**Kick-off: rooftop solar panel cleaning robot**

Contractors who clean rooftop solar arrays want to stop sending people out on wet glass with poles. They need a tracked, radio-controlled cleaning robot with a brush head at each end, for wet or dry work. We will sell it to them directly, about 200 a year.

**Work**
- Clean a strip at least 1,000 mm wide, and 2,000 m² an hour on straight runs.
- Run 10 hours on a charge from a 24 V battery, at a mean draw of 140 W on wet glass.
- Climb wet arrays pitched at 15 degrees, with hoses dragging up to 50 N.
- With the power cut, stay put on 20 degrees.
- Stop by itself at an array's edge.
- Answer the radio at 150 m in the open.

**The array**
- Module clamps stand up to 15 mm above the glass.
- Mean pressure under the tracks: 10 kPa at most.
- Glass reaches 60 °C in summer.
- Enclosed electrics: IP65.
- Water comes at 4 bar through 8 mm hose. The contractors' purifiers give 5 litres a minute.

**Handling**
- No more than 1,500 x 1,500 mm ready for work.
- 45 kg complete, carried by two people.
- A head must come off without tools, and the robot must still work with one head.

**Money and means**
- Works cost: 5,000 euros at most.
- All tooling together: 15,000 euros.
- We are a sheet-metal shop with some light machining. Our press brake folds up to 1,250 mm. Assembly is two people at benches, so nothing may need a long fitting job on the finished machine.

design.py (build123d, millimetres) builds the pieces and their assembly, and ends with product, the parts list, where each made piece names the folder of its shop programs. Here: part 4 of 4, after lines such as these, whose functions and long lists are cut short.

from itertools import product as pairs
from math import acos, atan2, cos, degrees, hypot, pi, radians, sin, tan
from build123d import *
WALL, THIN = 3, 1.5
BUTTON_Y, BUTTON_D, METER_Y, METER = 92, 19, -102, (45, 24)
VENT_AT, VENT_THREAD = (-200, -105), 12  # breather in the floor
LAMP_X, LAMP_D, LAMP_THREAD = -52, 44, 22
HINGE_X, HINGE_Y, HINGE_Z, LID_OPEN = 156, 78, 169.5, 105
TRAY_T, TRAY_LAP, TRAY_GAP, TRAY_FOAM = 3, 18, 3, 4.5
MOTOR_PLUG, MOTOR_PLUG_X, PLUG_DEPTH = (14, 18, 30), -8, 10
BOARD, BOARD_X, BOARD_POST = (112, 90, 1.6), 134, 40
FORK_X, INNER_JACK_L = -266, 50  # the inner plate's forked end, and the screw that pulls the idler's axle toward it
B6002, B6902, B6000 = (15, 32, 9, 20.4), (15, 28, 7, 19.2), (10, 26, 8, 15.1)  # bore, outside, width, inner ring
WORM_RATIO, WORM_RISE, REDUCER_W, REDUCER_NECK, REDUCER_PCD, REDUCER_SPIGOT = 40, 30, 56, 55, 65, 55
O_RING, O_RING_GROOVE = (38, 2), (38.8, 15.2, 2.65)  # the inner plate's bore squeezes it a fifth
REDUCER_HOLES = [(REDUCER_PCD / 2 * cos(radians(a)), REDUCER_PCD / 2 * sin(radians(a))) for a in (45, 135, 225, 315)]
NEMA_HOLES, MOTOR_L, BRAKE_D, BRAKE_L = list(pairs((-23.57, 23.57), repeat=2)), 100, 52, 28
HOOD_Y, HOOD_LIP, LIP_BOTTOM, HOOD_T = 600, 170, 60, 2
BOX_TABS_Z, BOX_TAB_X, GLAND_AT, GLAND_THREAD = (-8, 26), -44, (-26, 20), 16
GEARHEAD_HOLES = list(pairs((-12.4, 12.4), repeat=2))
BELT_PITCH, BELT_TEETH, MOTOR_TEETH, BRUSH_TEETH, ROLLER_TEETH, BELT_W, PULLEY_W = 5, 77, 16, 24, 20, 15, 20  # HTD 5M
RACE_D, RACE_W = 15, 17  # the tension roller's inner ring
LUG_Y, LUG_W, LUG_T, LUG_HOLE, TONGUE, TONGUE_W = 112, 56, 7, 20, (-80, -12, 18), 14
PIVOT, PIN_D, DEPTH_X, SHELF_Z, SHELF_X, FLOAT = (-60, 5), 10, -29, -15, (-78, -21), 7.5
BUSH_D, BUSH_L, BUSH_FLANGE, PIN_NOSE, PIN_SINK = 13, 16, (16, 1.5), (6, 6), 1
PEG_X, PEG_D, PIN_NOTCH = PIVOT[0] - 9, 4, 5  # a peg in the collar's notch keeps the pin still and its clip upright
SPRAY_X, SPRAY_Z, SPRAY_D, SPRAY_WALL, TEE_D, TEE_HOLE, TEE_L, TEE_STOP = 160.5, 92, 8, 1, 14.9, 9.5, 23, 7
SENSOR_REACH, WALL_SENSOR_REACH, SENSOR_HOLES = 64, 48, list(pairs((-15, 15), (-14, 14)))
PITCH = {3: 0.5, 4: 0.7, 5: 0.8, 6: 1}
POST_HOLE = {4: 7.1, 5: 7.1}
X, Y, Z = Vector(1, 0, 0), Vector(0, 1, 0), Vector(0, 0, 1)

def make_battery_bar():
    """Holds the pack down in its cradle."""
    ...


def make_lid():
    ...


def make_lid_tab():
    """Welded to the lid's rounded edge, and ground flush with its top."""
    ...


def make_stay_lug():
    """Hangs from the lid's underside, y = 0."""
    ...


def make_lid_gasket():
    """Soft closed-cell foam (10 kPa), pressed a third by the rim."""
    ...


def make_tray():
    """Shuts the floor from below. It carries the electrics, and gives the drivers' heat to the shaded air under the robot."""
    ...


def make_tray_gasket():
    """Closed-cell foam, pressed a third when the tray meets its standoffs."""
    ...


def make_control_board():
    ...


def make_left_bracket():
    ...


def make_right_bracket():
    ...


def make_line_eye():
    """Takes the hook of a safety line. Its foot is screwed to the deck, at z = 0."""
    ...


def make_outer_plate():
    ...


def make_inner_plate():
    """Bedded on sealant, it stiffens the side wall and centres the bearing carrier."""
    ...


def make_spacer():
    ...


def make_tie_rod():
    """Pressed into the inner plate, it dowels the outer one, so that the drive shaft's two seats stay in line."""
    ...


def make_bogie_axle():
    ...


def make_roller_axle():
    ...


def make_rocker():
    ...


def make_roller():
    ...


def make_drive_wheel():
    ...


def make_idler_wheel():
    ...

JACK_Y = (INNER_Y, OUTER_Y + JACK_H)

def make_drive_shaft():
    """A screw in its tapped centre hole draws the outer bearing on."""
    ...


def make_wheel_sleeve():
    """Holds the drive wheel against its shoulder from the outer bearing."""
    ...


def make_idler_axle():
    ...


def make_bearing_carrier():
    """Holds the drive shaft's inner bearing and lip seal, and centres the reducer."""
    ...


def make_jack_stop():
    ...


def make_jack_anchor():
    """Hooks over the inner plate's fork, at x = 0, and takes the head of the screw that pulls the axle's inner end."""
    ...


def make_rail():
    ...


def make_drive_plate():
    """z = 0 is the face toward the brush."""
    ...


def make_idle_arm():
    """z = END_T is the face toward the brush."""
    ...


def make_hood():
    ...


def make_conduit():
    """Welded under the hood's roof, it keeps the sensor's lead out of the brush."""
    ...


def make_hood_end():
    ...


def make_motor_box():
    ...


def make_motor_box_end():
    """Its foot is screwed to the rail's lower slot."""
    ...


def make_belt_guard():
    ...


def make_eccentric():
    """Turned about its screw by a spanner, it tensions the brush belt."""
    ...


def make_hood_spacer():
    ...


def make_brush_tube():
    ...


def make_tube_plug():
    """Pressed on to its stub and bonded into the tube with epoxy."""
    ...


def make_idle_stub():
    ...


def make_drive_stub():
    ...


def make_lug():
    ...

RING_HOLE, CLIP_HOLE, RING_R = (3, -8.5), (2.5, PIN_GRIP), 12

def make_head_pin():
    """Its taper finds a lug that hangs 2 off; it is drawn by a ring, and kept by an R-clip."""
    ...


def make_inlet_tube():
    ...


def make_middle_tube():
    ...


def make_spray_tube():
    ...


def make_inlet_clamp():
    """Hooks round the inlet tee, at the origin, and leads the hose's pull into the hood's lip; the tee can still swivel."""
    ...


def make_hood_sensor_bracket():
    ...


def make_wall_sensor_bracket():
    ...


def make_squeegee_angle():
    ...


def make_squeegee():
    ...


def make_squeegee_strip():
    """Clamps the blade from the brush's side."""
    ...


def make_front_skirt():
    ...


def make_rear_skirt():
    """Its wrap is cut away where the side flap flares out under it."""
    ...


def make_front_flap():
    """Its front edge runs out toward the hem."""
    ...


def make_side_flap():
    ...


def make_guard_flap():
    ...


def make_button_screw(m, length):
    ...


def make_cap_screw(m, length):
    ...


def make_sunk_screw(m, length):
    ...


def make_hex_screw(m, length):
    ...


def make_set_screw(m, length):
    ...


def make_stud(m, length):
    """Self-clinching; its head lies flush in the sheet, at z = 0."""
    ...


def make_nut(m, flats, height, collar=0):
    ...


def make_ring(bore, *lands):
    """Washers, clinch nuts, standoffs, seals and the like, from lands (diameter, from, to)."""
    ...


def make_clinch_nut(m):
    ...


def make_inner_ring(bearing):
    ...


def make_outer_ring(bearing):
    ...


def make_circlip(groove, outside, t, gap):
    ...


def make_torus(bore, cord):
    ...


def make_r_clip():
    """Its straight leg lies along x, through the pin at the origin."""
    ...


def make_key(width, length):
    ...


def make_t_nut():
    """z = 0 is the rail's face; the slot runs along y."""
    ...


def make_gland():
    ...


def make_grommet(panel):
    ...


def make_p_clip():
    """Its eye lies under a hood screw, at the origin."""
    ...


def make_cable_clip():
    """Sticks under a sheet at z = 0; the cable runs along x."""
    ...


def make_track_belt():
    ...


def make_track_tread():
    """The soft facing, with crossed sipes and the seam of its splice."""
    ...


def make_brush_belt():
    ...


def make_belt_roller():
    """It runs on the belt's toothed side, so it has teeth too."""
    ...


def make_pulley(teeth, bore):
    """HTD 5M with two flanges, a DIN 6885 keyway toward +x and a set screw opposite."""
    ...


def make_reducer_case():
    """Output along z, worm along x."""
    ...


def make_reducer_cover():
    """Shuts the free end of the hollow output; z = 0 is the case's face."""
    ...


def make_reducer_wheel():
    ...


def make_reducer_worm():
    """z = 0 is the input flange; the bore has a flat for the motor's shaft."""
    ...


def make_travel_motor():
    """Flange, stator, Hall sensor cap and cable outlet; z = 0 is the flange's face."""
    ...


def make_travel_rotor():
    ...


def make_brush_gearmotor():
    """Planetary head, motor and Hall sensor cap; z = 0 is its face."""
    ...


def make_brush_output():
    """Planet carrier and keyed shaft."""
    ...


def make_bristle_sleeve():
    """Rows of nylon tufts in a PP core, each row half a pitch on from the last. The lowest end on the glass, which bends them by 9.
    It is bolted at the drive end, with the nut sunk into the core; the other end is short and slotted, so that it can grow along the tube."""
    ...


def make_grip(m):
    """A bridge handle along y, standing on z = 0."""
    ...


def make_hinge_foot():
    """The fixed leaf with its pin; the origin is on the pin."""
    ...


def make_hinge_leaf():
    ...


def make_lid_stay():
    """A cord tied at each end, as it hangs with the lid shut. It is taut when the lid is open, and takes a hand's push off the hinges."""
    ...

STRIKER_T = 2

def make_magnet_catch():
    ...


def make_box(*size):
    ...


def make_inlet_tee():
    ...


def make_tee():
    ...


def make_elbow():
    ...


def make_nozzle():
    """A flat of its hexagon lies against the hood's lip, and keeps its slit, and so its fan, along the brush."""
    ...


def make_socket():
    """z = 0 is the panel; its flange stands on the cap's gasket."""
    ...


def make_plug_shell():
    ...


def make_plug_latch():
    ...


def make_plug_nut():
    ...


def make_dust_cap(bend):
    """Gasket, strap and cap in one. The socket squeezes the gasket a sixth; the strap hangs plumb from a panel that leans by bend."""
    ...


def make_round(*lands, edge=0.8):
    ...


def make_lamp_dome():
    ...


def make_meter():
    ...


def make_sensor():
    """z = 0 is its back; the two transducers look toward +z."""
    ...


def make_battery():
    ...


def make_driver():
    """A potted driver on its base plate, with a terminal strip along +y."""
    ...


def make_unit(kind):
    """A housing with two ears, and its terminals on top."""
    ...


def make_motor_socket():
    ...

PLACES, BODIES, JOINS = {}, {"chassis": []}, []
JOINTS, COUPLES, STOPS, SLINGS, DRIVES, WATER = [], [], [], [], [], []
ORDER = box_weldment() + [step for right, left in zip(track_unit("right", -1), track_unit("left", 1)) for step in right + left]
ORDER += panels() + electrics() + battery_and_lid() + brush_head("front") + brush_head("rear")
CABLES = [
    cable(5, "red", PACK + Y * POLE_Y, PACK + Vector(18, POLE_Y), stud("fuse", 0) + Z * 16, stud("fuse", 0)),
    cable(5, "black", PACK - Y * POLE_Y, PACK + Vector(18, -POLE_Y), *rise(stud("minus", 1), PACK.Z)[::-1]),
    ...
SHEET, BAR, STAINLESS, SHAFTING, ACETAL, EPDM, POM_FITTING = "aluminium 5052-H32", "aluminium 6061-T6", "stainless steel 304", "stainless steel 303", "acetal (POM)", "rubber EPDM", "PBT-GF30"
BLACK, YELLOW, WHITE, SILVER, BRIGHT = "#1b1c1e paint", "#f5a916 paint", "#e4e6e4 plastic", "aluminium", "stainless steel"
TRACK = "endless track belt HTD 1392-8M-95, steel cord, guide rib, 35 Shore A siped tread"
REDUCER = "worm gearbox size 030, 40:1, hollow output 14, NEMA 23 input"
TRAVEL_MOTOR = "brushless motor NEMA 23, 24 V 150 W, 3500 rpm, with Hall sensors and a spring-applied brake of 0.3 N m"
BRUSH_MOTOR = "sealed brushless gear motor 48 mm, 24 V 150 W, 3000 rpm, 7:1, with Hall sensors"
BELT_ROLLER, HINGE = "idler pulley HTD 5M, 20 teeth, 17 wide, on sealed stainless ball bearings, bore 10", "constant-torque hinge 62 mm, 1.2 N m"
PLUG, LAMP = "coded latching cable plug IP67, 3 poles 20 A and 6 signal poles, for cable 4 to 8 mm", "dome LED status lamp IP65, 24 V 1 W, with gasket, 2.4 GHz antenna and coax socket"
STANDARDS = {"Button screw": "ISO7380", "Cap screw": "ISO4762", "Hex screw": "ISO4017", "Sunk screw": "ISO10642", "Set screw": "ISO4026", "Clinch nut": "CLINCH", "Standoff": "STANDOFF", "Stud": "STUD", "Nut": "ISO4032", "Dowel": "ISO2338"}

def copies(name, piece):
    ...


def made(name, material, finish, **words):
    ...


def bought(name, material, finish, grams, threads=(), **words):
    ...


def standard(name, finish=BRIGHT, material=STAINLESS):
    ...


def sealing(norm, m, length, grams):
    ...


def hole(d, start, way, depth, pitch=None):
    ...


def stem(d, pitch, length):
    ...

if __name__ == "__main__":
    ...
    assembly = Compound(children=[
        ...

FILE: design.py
        *copies("Battery bar", make_battery_bar()),  # Battery bar
        *copies("Lid", make_lid()),  # Lid
        *copies("Lid tab", make_lid_tab()),  # Lid tab
        *copies("Stay lug", make_stay_lug()),  # Stay lug
        *copies("Lid gasket", make_lid_gasket()),  # Lid gasket

        *copies("Tray", make_tray()),  # Tray
        *copies("Tray gasket", make_tray_gasket()),  # Tray gasket
        *copies("Control board", make_control_board()),  # Control board
        *copies("Left bracket", make_left_bracket()),  # Left bracket
        *copies("Right bracket", make_right_bracket()),  # Right bracket
        *copies("Line eye", make_line_eye()),  # Line eye
        *copies("Outer plate", make_outer_plate()),  # Outer plate
        *copies("Inner plate", make_inner_plate()),  # Inner plate
        *copies("Spacer", make_spacer()),  # Spacer
        *copies("Tie rod", make_tie_rod()),  # Tie rod
        *copies("Bogie axle", make_bogie_axle()),  # Bogie axle
        *copies("Roller axle", make_roller_axle()),  # Roller axle
        *copies("Rocker", make_rocker()),  # Rocker
        *copies("Roller", make_roller()),  # Roller
        *copies("Drive wheel", make_drive_wheel()),  # Drive wheel
        *copies("Idler wheel", make_idler_wheel()),  # Idler wheel
        *copies("Drive shaft", make_drive_shaft()),  # Drive shaft
        *copies("Wheel sleeve", make_wheel_sleeve()),  # Wheel sleeve
        *copies("Idler axle", make_idler_axle()),  # Idler axle
        *copies("Bearing carrier", make_bearing_carrier()),  # Bearing carrier
        *copies("Jack stop", make_jack_stop()),  # Jack stop
        *copies("Jack anchor", make_jack_anchor()),  # Jack anchor
        *copies("Rail", make_rail()),  # Rail
        *copies("Drive plate", make_drive_plate()),  # Drive plate
        *copies("Idle arm", make_idle_arm()),  # Idle arm
        *copies("Hood", make_hood()),  # Hood
        *copies("Hood end", make_hood_end()),  # Hood end
        *copies("Conduit", make_conduit()),  # Conduit
        *copies("Motor box", make_motor_box()),  # Motor box
        *copies("Motor box end", make_motor_box_end()),  # Motor box end
        *copies("Belt guard", make_belt_guard()),  # Belt guard
        *copies("Eccentric", make_eccentric()),  # Eccentric
        *copies("Hood spacer", make_hood_spacer()),  # Hood spacer
        *copies("Brush tube", make_brush_tube()),  # Brush tube
        *copies("Tube plug", make_tube_plug()),  # Tube plug
        *copies("Idle stub", make_idle_stub()),  # Idle stub
        *copies("Drive stub", make_drive_stub()),  # Drive stub
        *copies("Lug", make_lug()),  # Lug
        *copies("Head pin", make_head_pin()),  # Head pin
        *copies("Inlet tube", make_inlet_tube()),  # Inlet tube
        *copies("Middle tube", make_middle_tube()),  # Middle tube
        *copies("Spray tube", make_spray_tube()),  # Spray tube
        *copies("Inlet clamp", make_inlet_clamp()),  # Inlet clamp
        *copies("Hood sensor bracket", make_hood_sensor_bracket()),  # Hood sensor bracket
        *copies("Wall sensor bracket", make_wall_sensor_bracket()),  # Wall sensor bracket
        *copies("Squeegee angle", make_squeegee_angle()),  # Squeegee angle
        *copies("Squeegee", make_squeegee()),  # Squeegee
        *copies("Squeegee strip", make_squeegee_strip()),  # Squeegee strip
        *copies("Front skirt", make_front_skirt()),  # Front skirt
        *copies("Rear skirt", make_rear_skirt()),  # Rear skirt
        *copies("Front flap", make_front_flap()),  # Front flap
        *copies("Side flap", make_side_flap()),  # Side flap
        *copies("Guard flap", make_guard_flap()),  # Guard flap
        *copies("Track belt", make_track_belt()),  # Track belt
        *copies("Track tread", make_track_tread()),  # Track tread
        *copies("Reducer case", make_reducer_case()),  # Reducer case
        *copies("Reducer wheel", make_reducer_wheel()),  # Reducer wheel
        *copies("Reducer worm", make_reducer_worm()),  # Reducer worm
        *copies("Reducer cover", make_reducer_cover()),  # Reducer cover
        *copies("Travel motor", make_travel_motor()),  # Travel motor
        *copies("Travel rotor", make_travel_rotor()),  # Travel rotor
        *copies("Travel brake", make_round((BRAKE_D, -BRAKE_L, 0))),  # Travel brake
        *copies("Brush gearmotor", make_brush_gearmotor()),  # Brush gearmotor
        *copies("Brush output", make_brush_output()),  # Brush output
        *copies("Brush belt", make_brush_belt()),  # Brush belt
        *copies("Pulley 16T", make_pulley(MOTOR_TEETH, 10)),  # Pulley 16T
        *copies("Pulley 24T", make_pulley(BRUSH_TEETH, 12)),  # Pulley 24T
        *copies("Belt roller race", make_ring(10, (RACE_D, 0, RACE_W))),  # Belt roller race
        *copies("Belt roller", make_belt_roller()),  # Belt roller
        *copies("Bristle sleeve", make_bristle_sleeve()),  # Bristle sleeve
        *copies("Lip seal", make_ring(20, (32, 0, 7))),  # Lip seal
        *copies("Circlip 15", make_circlip(14.3, 19, 1, 3)),  # Circlip 15
        *copies("R-clip", make_r_clip()),  # R-clip
        *copies("Pull ring", make_torus(2 * RING_R - 1.6, 1.6)),  # Pull ring
        *copies("Pivot bush", make_ring(PIN_D, (BUSH_D + 0.06, BUSH_FLANGE[1] - BUSH_L, 0), (BUSH_FLANGE[0], 0, BUSH_FLANGE[1]))),  # Pivot bush
        *copies("Key 5x40", make_key(5, 40)),  # Key 5x40
        *copies("Key 6x45", make_key(6, 45)),  # Key 6x45
        *copies("Key 4x16", make_key(4, 16)),  # Key 4x16
        *copies("T-nut M5", make_t_nut()),  # T-nut M5
        *copies("Grip", make_grip(5)),  # Grip
        *copies("Body grip", make_grip(6)),  # Body grip
        *copies("Hinge foot", make_hinge_foot()),  # Hinge foot
        *copies("Hinge leaf", make_hinge_leaf()),  # Hinge leaf
        *copies("Magnet catch", make_magnet_catch()),  # Magnet catch
        *copies("Striker", make_box(7, 28, STRIKER_T)),  # Striker
        *copies("Inlet tee", make_inlet_tee()),  # Inlet tee
        *copies("Release ring", make_ring(SPRAY_D, (14, 0, 2))),  # Release ring
        *copies("Spray tee", make_tee()),  # Spray tee
        *copies("Spray elbow", make_elbow()),  # Spray elbow
        *copies("Nozzle", make_nozzle()),  # Nozzle
        *copies("Panel socket", make_socket()),  # Panel socket
        *copies("Plug shell", make_plug_shell()),  # Plug shell
        *copies("Plug nut", make_plug_nut()),  # Plug nut
        *copies("Plug latch", make_plug_latch()),  # Plug latch
        *copies("Front dust cap", make_dust_cap(45)),  # Front dust cap
        *copies("Rear dust cap", make_dust_cap(0)),  # Rear dust cap
        *copies("Power button", make_round((16, -32, -14), (BUTTON_D, -14, 0), (23, 0, 2.5), (19, 2.5, 7))),  # Power button
        *copies("Button nut", make_nut(BUTTON_D, 22, 3)),  # Button nut
        *copies("Charge meter", make_meter()),  # Charge meter
        *copies("Lamp base", make_round((LAMP_THREAD, -18, 0), (LAMP_D, 0, 10))),  # Lamp base
        *copies("Lamp dome", make_lamp_dome()),  # Lamp dome
        *copies("Lamp nut", make_nut(LAMP_THREAD, 27, 5)),  # Lamp nut
        *copies("Edge sensor", make_sensor()),  # Edge sensor
        *copies("Battery", make_battery()),  # Battery
        *copies("Battery plug", make_box(10, 10, 30)),  # Battery plug
        *copies("Motor driver", make_driver()),  # Motor driver
        *copies("Motor socket", make_motor_socket()),  # Motor socket
        *copies("Motor plug", make_box(*MOTOR_PLUG)),  # Motor plug
        *copies("Fuse block", make_unit("fuse")),  # Fuse block
        *copies("Contactor", make_unit("contactor")),  # Contactor
        *copies("Fused bus block", make_unit("plus")),  # Fused bus block
        *copies("Bus block", make_unit("minus")),  # Bus block
        *copies("Receiver", make_unit("receiver")),  # Receiver
        *copies("Wall grommet", make_grommet(WALL)),  # Wall grommet
        *copies("Hood grommet", make_grommet(HOOD_T)),  # Hood grommet
        *copies("Cable gland", make_gland()),  # Cable gland
        *copies("Gland nut", make_nut(GLAND_THREAD, 22, 5)),  # Gland nut
        *copies("Breather", make_round((VENT_THREAD, -10, 0), (17, 0, 7))),  # Breather
        *copies("Breather nut", make_nut(VENT_THREAD, 17, 5)),  # Breather nut
        *copies("P-clip", make_p_clip()),  # P-clip
        *copies("Cable clip", make_cable_clip()),  # Cable clip
        *copies("Lid stay", make_lid_stay()),  # Lid stay
        *copies("O-ring", make_torus(*O_RING)),  # O-ring
        *copies("Sealing screw M4x8", make_button_screw(4, 8)),  # Sealing screw M4x8
        *copies("Inner jack screw", make_cap_screw(5, INNER_JACK_L)),  # Inner jack screw
        *copies("Sealing cap screw M6x16", make_cap_screw(6, 16)),  # Sealing cap screw M6x16
        *copies("Sealing cap screw M6x30", make_cap_screw(6, 30)),  # Sealing cap screw M6x30
        *copies("Pillar M3x40", make_nut(3, 5.5, BOARD_POST)),  # Pillar M3x40
        *copies("Battery rod", make_round((5, -125, 0))),  # Battery rod
        *copies("Knurled nut M5", make_ring(5, (10, 0, 6.5), (20, 6.5, 11.5))),  # Knurled nut M5
        *copies("Lock nut M3", make_nut(3, 5.5, 2.4, 1.6)),  # Lock nut M3
        *copies("Lock nut M5", make_nut(5, 8, 4.7, 1.5)),  # Lock nut M5
        *copies("Nut M3", make_nut(3, 5.5, 2.4)),  # Nut M3
        *copies("Thin nut M5", make_nut(5, 8, 2.7)),  # Thin nut M5
        *copies("Thin nut M6", make_nut(6, 10, 3)),  # Thin nut M6
        *copies("Washer M4", make_ring(4.3, (9, 0, 0.8))),  # Washer M4
        *copies("Washer M5", make_ring(5.3, (10, 0, 1))),  # Washer M5
        *copies("Bearing 6000 inner", make_inner_ring(B6000)),  # Bearing 6000 inner
        *copies("Bearing 6000 outer", make_outer_ring(B6000)),  # Bearing 6000 outer
        *copies("Bearing 6002 inner", make_inner_ring(B6002)),  # Bearing 6002 inner
        *copies("Bearing 6002 outer", make_outer_ring(B6002)),  # Bearing 6002 outer
        *copies("Bearing 6902 inner", make_inner_ring(B6902)),  # Bearing 6902 inner
        *copies("Bearing 6902 outer", make_outer_ring(B6902)),  # Bearing 6902 outer
        *copies("Button screw M3x5", make_button_screw(3, 5)),  # Button screw M3x5
        *copies("Button screw M3x6", make_button_screw(3, 6)),  # Button screw M3x6
        *copies("Button screw M3x8", make_button_screw(3, 8)),  # Button screw M3x8
        *copies("Button screw M3x10", make_button_screw(3, 10)),  # Button screw M3x10
        *copies("Button screw M3x25", make_button_screw(3, 25)),  # Button screw M3x25
        *copies("Button screw M4x6", make_button_screw(4, 6)),  # Button screw M4x6
        *copies("Button screw M4x8", make_button_screw(4, 8)),  # Button screw M4x8
        *copies("Button screw M4x10", make_button_screw(4, 10)),  # Button screw M4x10
        *copies("Button screw M4x14", make_button_screw(4, 14)),  # Button screw M4x14
        *copies("Button screw M4x20", make_button_screw(4, 20)),  # Button screw M4x20
        *copies("Button screw M5x8", make_button_screw(5, 8)),  # Button screw M5x8
        *copies("Button screw M5x20", make_button_screw(5, 20)),  # Button screw M5x20
        *copies("Button screw M5x30", make_button_screw(5, 30)),  # Button screw M5x30
        *copies("Button screw M6x12", make_button_screw(6, 12)),  # Button screw M6x12
        *copies("Button screw M6x20", make_button_screw(6, 20)),  # Button screw M6x20
        *copies("Cap screw M4x12", make_cap_screw(4, 12)),  # Cap screw M4x12
        *copies("Cap screw M5x12", make_cap_screw(5, 12)),  # Cap screw M5x12
        *copies("Cap screw M5x50", make_cap_screw(5, 50)),  # Cap screw M5x50
        *copies("Cap screw M5x55", make_cap_screw(5, 55)),  # Cap screw M5x55
        *copies("Cap screw M6x25", make_cap_screw(6, 25)),  # Cap screw M6x25
        *copies("Clinch nut M3", make_clinch_nut(3)),  # Clinch nut M3
        *copies("Clinch nut M4", make_clinch_nut(4)),  # Clinch nut M4
        *copies("Clinch nut M6", make_clinch_nut(6)),  # Clinch nut M6
        *copies("Dowel 4x8", make_round((PEG_D, 0, 8), edge=0.3)),  # Dowel 4x8
        *copies("Hex screw M5x60", make_hex_screw(5, 60)),  # Hex screw M5x60
        *copies("Hex screw M6x40", make_hex_screw(6, 40)),  # Hex screw M6x40
        *copies("Set screw M4x4", make_set_screw(4, 4)),  # Set screw M4x4
        *copies("Standoff M4x6", make_ring(4, (POST_HOLE[4], 0, WALL + TRAY_GAP))),  # Standoff M4x6
        *copies("Standoff M5x16", make_ring(5, (POST_HOLE[5], 0, 16))),  # Standoff M5x16
        *copies("Stud M3x8", make_stud(3, 8)),  # Stud M3x8
        *copies("Stud M3x10", make_stud(3, 10)),  # Stud M3x10
        *copies("Stud M3x12", make_stud(3, 12)),  # Stud M3x12
        *copies("Stud M3x20", make_stud(3, 20)),  # Stud M3x20
        *copies("Stud M6x20", make_stud(6, 20)),  # Stud M6x20
        *copies("Sunk screw M4x16", make_sunk_screw(4, 16)),  # Sunk screw M4x16
        *copies("Sunk screw M5x16", make_sunk_screw(5, 16)),  # Sunk screw M5x16
        *copies("Sunk screw M5x20", make_sunk_screw(5, 20)),  # Sunk screw M5x20
        *copies("Sunk screw M6x16", make_sunk_screw(6, 16)),  # Sunk screw M6x16
    ])

    product = {
        "name": "Tracked solar panel cleaning robot",
        "yearly": 200,
        "pieces": {
            **{name: standard(f"{norm} {name[len(kind):].split()[0]}") for name in PLACES for kind, norm in STANDARDS.items() if name.startswith(kind)},
            **{f"Bearing {size} {ring}": standard(f"BEARING {size}", material="stainless steel 440C") for size, ring in pairs((6000, 6002, 6902), ("inner", "outer"))},  # hardened, and sealed on both sides (2RS)
            **made("Tub", SHEET, BLACK),
            **made("Deck", SHEET, BLACK),
            **made("Rim half", SHEET, BLACK),
            **made("Battery cradle", SHEET, BLACK),
            **made("Battery pad", "foam", "black rubber"),
            **made("Battery bar", SHEET, "aluminium"),
            **made("Lid", SHEET, YELLOW),
            **made("Lid tab", SHEET, YELLOW),
            **made("Stay lug", SHEET, YELLOW),
            **made("Lid gasket", "foam", "black rubber"),
            **made("Tray", SHEET, BLACK),
            **made("Tray gasket", "foam", "black rubber"),
            **made("Control board", "FR4", "green plastic"),
            **made("Left bracket", STAINLESS, BRIGHT),
            **made("Right bracket", STAINLESS, BRIGHT),
            **made("Line eye", STAINLESS, BRIGHT),
            **made("Outer plate", BAR, SILVER),
            **made("Inner plate", BAR, BLACK),
            **made("Spacer", BAR, BLACK),
            **made("Tie rod", BAR, BLACK),
            **made("Bogie axle", SHAFTING, BRIGHT),
            **made("Roller axle", SHAFTING, BRIGHT),
            **made("Rocker", ACETAL, WHITE),
            **made("Roller", ACETAL, WHITE),
            **made("Drive wheel", ACETAL, WHITE),
            **made("Idler wheel", ACETAL, WHITE),
            **made("Drive shaft", SHAFTING, BRIGHT),
            **made("Wheel sleeve", BAR, SILVER),
            **made("Idler axle", SHAFTING, BRIGHT, threads=[hole(5, (-B6002[0] / 2, 0, y), X, B6002[0]) for y in JACK_Y]),
            **made("Bearing carrier", BAR, SILVER),
            **made("Jack stop", BAR, SILVER),
            **made("Jack anchor", BAR, BLACK),
            **made("Rail", "aluminium 6063-T6", SILVER),
            **made("Drive plate", BAR, SILVER),
            **made("Idle arm", BAR, SILVER),
            **made("Hood", SHEET, BLACK),
            **made("Hood end", SHEET, BLACK),
            **made("Conduit", SHEET, BLACK),
            **made("Motor box", SHEET, BLACK),
            **made("Motor box end", SHEET, BLACK),
            **made("Belt guard", "ASA", "black plastic"),
            **made("Eccentric", SHAFTING, BRIGHT),
            **made("Hood spacer", BAR, BLACK),
            **made("Brush tube", BAR, "aluminium"),
            **made("Tube plug", BAR, SILVER),
            **made("Idle stub", SHAFTING, BRIGHT),
            **made("Drive stub", SHAFTING, BRIGHT),
            **made("Lug", BAR, SILVER, threads=[hole(6, (DEPTH_X, 0, SHELF_Z), Z, TONGUE[2] - SHELF_Z)]),
            **made("Head pin", SHAFTING, BRIGHT),
            **made("Inlet tube", STAINLESS, BRIGHT),
            **made("Middle tube", STAINLESS, BRIGHT),
            **made("Spray tube", STAINLESS, BRIGHT),
            **made("Inlet clamp", BAR, BLACK),
            **made("Hood sensor bracket", SHEET, BLACK),
            **made("Wall sensor bracket", SHEET, BLACK),
            **made("Squeegee angle", SHEET, BLACK),
            **made("Squeegee", "silicone", "#c9d3dc plastic"),
            **made("Squeegee strip", SHEET, "aluminium"),
            **made("Front skirt", EPDM, "black rubber"),
            **made("Rear skirt", EPDM, "black rubber"),
            **made("Front flap", EPDM, "black rubber"),
            **made("Side flap", EPDM, "black rubber"),
            **made("Guard flap", EPDM, "black rubber"),
            "Track belt": bought(TRACK, "TPU", "#d9dbd6 plastic", 750),
            "Track tread": bought(TRACK, "rubber NR", "black rubber", 600),
            "Reducer case": bought(REDUCER, "aluminium A380", "grey paint", 850,
                                   [hole(6, (x, y, s * REDUCER_W / 2), Z * -s, 13) for x, y in REDUCER_HOLES for s in (-1, 1)] + [hole(4, (-REDUCER_NECK, WORM_RISE + y, z), X, 8) for y, z in NEMA_HOLES]),
            "Reducer wheel": bought(REDUCER, "phosphor bronze", "brass", 240),
            "Reducer worm": bought(REDUCER, "case-hardening steel 16MnCr5", "steel", 140),
            "Reducer cover": bought("output cover, size 030", "PA6-GF30", "black plastic", 25),
            "Travel motor": bought(TRAVEL_MOTOR, BAR, "black paint", 900),
            "Travel rotor": bought(TRAVEL_MOTOR, "steel C45", "steel", 300),
            "Travel brake": bought(TRAVEL_MOTOR, "steel C45", "black paint", 230),
            "Brush gearmotor": bought(BRUSH_MOTOR, BAR, "dark grey paint", 1150, [hole(4, p, -Z, 10) for p in GEARHEAD_HOLES]),
            "Brush output": bought(BRUSH_MOTOR, "steel C45", "steel", 70),
            "Brush belt": bought("timing belt HTD 385-5M-15", "rubber CR", "black rubber", 24),
            "Pulley 16T": bought("timing pulley HTD 5M, 16 teeth, bore 10", BAR, "aluminium", 22, [hole(4, (-5, 0, 0), -X, 5)]),
            "Pulley 24T": bought("timing pulley HTD 5M, 24 teeth, bore 12", BAR, "aluminium", 52, [hole(4, (-6, 0, 0), -X, 10)]),
            "Belt roller race": bought(BELT_ROLLER, "stainless steel 420", BRIGHT, 12),
            "Belt roller": bought(BELT_ROLLER, BAR, "aluminium", 28),
            "Bristle sleeve": bought("tufted brush sleeve 130 x 1166 for a 40 tube, PP core, soft PA612 bristles 0.25", "PP", "black plastic", 1120),
            "Lip seal": bought("radial shaft seal 20x32x7", "rubber NBR", "black rubber", 6),
            "Circlip 15": bought("circlip DIN 471 15", "stainless spring steel 301", BRIGHT, 0.7, flexible=True),
            "R-clip": bought("R-clip DIN 11024, wire 2, for a 10 mm pin", "stainless spring steel 301", BRIGHT, 2.5, flexible=True),
            "Pull ring": bought("split ring 25 mm", "stainless spring steel 301", BRIGHT, 1.5),
            "Pivot bush": bought("flanged polymer plain bearing 10 x 13 x 16, flange 16 x 1.5", ACETAL, "grey plastic", 1.5),
            "Key 5x40": bought("parallel key DIN 6885 A 5x5x40", STAINLESS, BRIGHT, 8),
            "Key 6x45": bought("parallel key DIN 6885 A 6x6x45", STAINLESS, BRIGHT, 12),
            "Key 4x16": bought("parallel key DIN 6885 A 4x4x16", STAINLESS, BRIGHT, 2),
            "T-nut M5": bought("T-slot nut M5, slot 6", STAINLESS, BRIGHT, 2, [hole(5, (0, 0, -0.5), -Z, 4.5)]),
            "Grip": bought("bridge handle, 120 centres", "PA6-GF30", "#f0d010 plastic", 38),
            "Body grip": bought("bridge handle, 120 centres, for M6", "PA6-GF30", "#f0d010 plastic", 38),
            "Hinge foot": bought(HINGE, "zinc", "black paint", 22),
            "Hinge leaf": bought(HINGE, "zinc", "black paint", 18),
            "Magnet catch": bought("magnetic catch 20 N with floating pole plates", "ABS", "black plastic", 12),
            "Striker": bought("self-adhesive striker plate for a magnetic catch", "stainless steel 430", BRIGHT, 3),
            "Inlet tee": bought("swivelling push-in inlet tee 8 mm", POM_FITTING, "black plastic", 14),
            "Release ring": bought("swivelling push-in inlet tee 8 mm", POM_FITTING, "#1f55d0 plastic", 1),
            "Spray tee": bought("push-in tee 8 mm", POM_FITTING, "black plastic", 14),
            "Spray elbow": bought("push-in elbow 8 mm", POM_FITTING, "black plastic", 10),
            "Nozzle": bought("plug-in flat-jet nozzle 8 mm, 120 degrees, 0.35 l/min", ACETAL, "black plastic", 3),
            "Panel socket": bought("coded flange socket IP67, 3 poles 20 A and 6 signal poles", "PBT-GF30", "black plastic", 18),
            "Plug shell": bought(PLUG, "PBT-GF30", "#f0d010 plastic", 24),
            "Plug nut": bought(PLUG, "PA6", "black plastic", 6),
            "Plug latch": bought(PLUG, "zinc", "nickel", 1.5),
            "Front dust cap": bought("socket gasket with tethered cap", "silicone", "#e6c51a plastic", 4),
            "Rear dust cap": bought("socket gasket with tethered dust cap", "silicone", "#e6c51a plastic", 4),
            "Power button": bought("latching stop and power push-button switch 19 mm IP67, 24 V 5 A", "PC", "#8a1518 plastic", 22, [stem(BUTTON_D, 1, 13)]),
            "Button nut": bought("panel nut M19x1", "brass C360", "nickel", 3, [hole(BUTTON_D, (0, 0, 0), Z, 3, 1)]),
            "Charge meter": bought("snap-in battery charge meter IP65 with gasket, 24 V 0.2 W", "PC", "dark grey plastic", 20),
            "Lamp base": bought(LAMP, "PC", "chrome", 22, [stem(LAMP_THREAD, 1.5, 17)]),
            "Lamp dome": bought(LAMP, "PC", "white plastic", 12),
            "Lamp nut": bought("panel nut M22x1.5", "PA6", "black plastic", 2, [hole(LAMP_THREAD, (0, 0, 0), Z, 5, 1.5)]),
            "Edge sensor": bought("ultrasonic distance sensor IP67, 5 V 0.1 W", "ABS", "black plastic", 30, [hole(3, p, Z, 8) for p in SENSOR_HOLES]),
            "Battery": bought("lithium-ion battery pack 25.2 V 58 Ah with BMS protection and thermistor", "ABS V0", "#2b4f9e plastic", 7600),
            "Battery plug": bought("keyed single-pole battery plug, 60 V 45 A", "PC", "red plastic", 5),
            "Motor driver": bought("brushless motor driver 24 V, 10 A, 20 A peak, with Hall inputs, current limit and brake output", BAR, "dark grey paint", 130),
            "Motor socket": bought("coded socket with fixing ears, 3 poles 20 A and 7 signal poles", "PA6 V0", "grey plastic", 16),
            "Motor plug": bought("coded latching cable plug, 3 poles 20 A and 7 signal poles", "PA6 V0", "grey plastic", 10),
            "Fuse block": bought("fuse block 32 V with fuses 40 A and 3 A", "PA6 V0", "red plastic", 35),
            "Contactor": bought("contactor 24 V 80 A, coil 2 W", "PA6 V0", "black plastic", 70),
            "Fused bus block": bought("distribution block 32 V 60 A with four 15 A mini fuses", "PA6 V0", "red plastic", 45),
            "Bus block": bought("distribution terminal block 48 V 100 A", "PA6 V0", "grey plastic", 35),
            "Receiver": bought("radio receiver 2.4 GHz, 200 m, with failsafe and coax socket, 5 V 0.3 W", "ABS", "black plastic", 15),
            "Wall grommet": bought("sealing grommet 4.5 x 8, panel 3", EPDM, "black rubber", 0.5),
            "Hood grommet": bought("strain-relief grommet 4.5 x 8, panel 2", EPDM, "black rubber", 0.4),
            "Cable gland": {"bought": "GLAND M16", "finish": "black plastic"},
            "Gland nut": bought("gland lock nut M16x1.5", "PA6", "black plastic", 1.5, [hole(GLAND_THREAD, (0, 0, 0), Z, 5, 1.5)]),
            "Breather": bought("membrane breather plug M12x1.5 IP68, with O-ring", "PA6", "black plastic", 3, [stem(VENT_THREAD, 1.5, 10)]),
            "Breather nut": bought("gland lock nut M12x1.5", "PA6", "black plastic", 1, [hole(VENT_THREAD, (0, 0, 0), Z, 5, 1.5)]),
            "P-clip": bought("P-clip for 8 mm cable, hole 5.3", STAINLESS, "black paint", 2),
            "Cable clip": bought("self-adhesive cable clip, 3 to 5 mm", "PA6", "black plastic", 1),
            "Lid stay": bought("braided polyester cord 3 mm, 2 kN", "cord", "black plastic", 2),
            "O-ring": {"bought": "ORING 38x2", "material": "rubber NBR", "finish": "black rubber"},
            "Sealing screw M4x8": sealing("ISO 7380", 4, 8, 1.2),
            "Inner jack screw": bought("cap screw to ISO 4762 M5x50, threaded to the head, with a nylon locking patch", STAINLESS, BRIGHT, 8, [stem(5, PITCH[5], INNER_JACK_L)]),
            "Sealing cap screw M6x16": sealing("ISO 4762", 6, 16, 5.7),
            "Sealing cap screw M6x30": sealing("ISO 4762", 6, 30, 8.3),
            "Pillar M3x40": bought("hexagon spacer M3 x 40, tapped at both ends", BAR, "aluminium", 2, [hole(3, (0, 0, 0), Z, 10), hole(3, (0, 0, BOARD_POST), -Z, 10)]),
            "Stud M3x8": standard("STUD M3x8", YELLOW),  # these three are coated with their sheets
            "Stud M3x12": standard("STUD M3x12", BLACK),
            "Stud M3x20": standard("STUD M3x20", BLACK),
            "Battery rod": standard("ROD M5x125"),
            "Knurled nut M5": standard("DIN466 M5"),
            "Lock nut M3": standard("ISO10511 M3"),
            "Lock nut M5": standard("ISO7040 M5"),
            "Thin nut M5": standard("ISO4035 M5"),
            "Thin nut M6": standard("ISO4035 M6"),
            "Washer M4": standard("ISO7089 M4"),
            "Washer M5": standard("ISO7089 M5"),
        },
        "bodies": BODIES,
        "joins": JOINS,
        "joints": JOINTS,
        "stops": STOPS,
        "slings": SLINGS,
        "couples": COUPLES,
        "drives": DRIVES,
        "rolls": {"along": [1, 0, 0], "wheels": [["right track", "Drive wheel-1"], ["left track", "Drive wheel-2"]]},
        "cables": CABLES,
        "order": ORDER,
        "show": [{"move": {"lid": LID_OPEN}, "seconds": 0.8}, {"move": {"lid": 0, "front head": FLOAT, "rear head": FLOAT}, "seconds": 0.8},
                 {"move": {"front head": 0, "rear head": 0, "front brush": 720, "rear brush": 720}, "seconds": 0.8},
                 {"move": {"roll": 900, "front brush": 2520, "rear brush": 2520}, "seconds": 2, "steady": True},
                 {"move": {"roll": 0, "front brush": 4320, "rear brush": 4320}, "seconds": 2, "steady": True}],
        "spec": {"grams": 45000,
                 "volts": 24, "watts": 140, "ip": 65, "run_hours": 10,  # the mean draw on wet glass; IP65 holds for the box
                 "flows": [{"of": "water", "bar": 4, "in": list(inlet), "out": list(jet), "bore": 1} for inlet, jets in WATER for jet in jets]},
    }
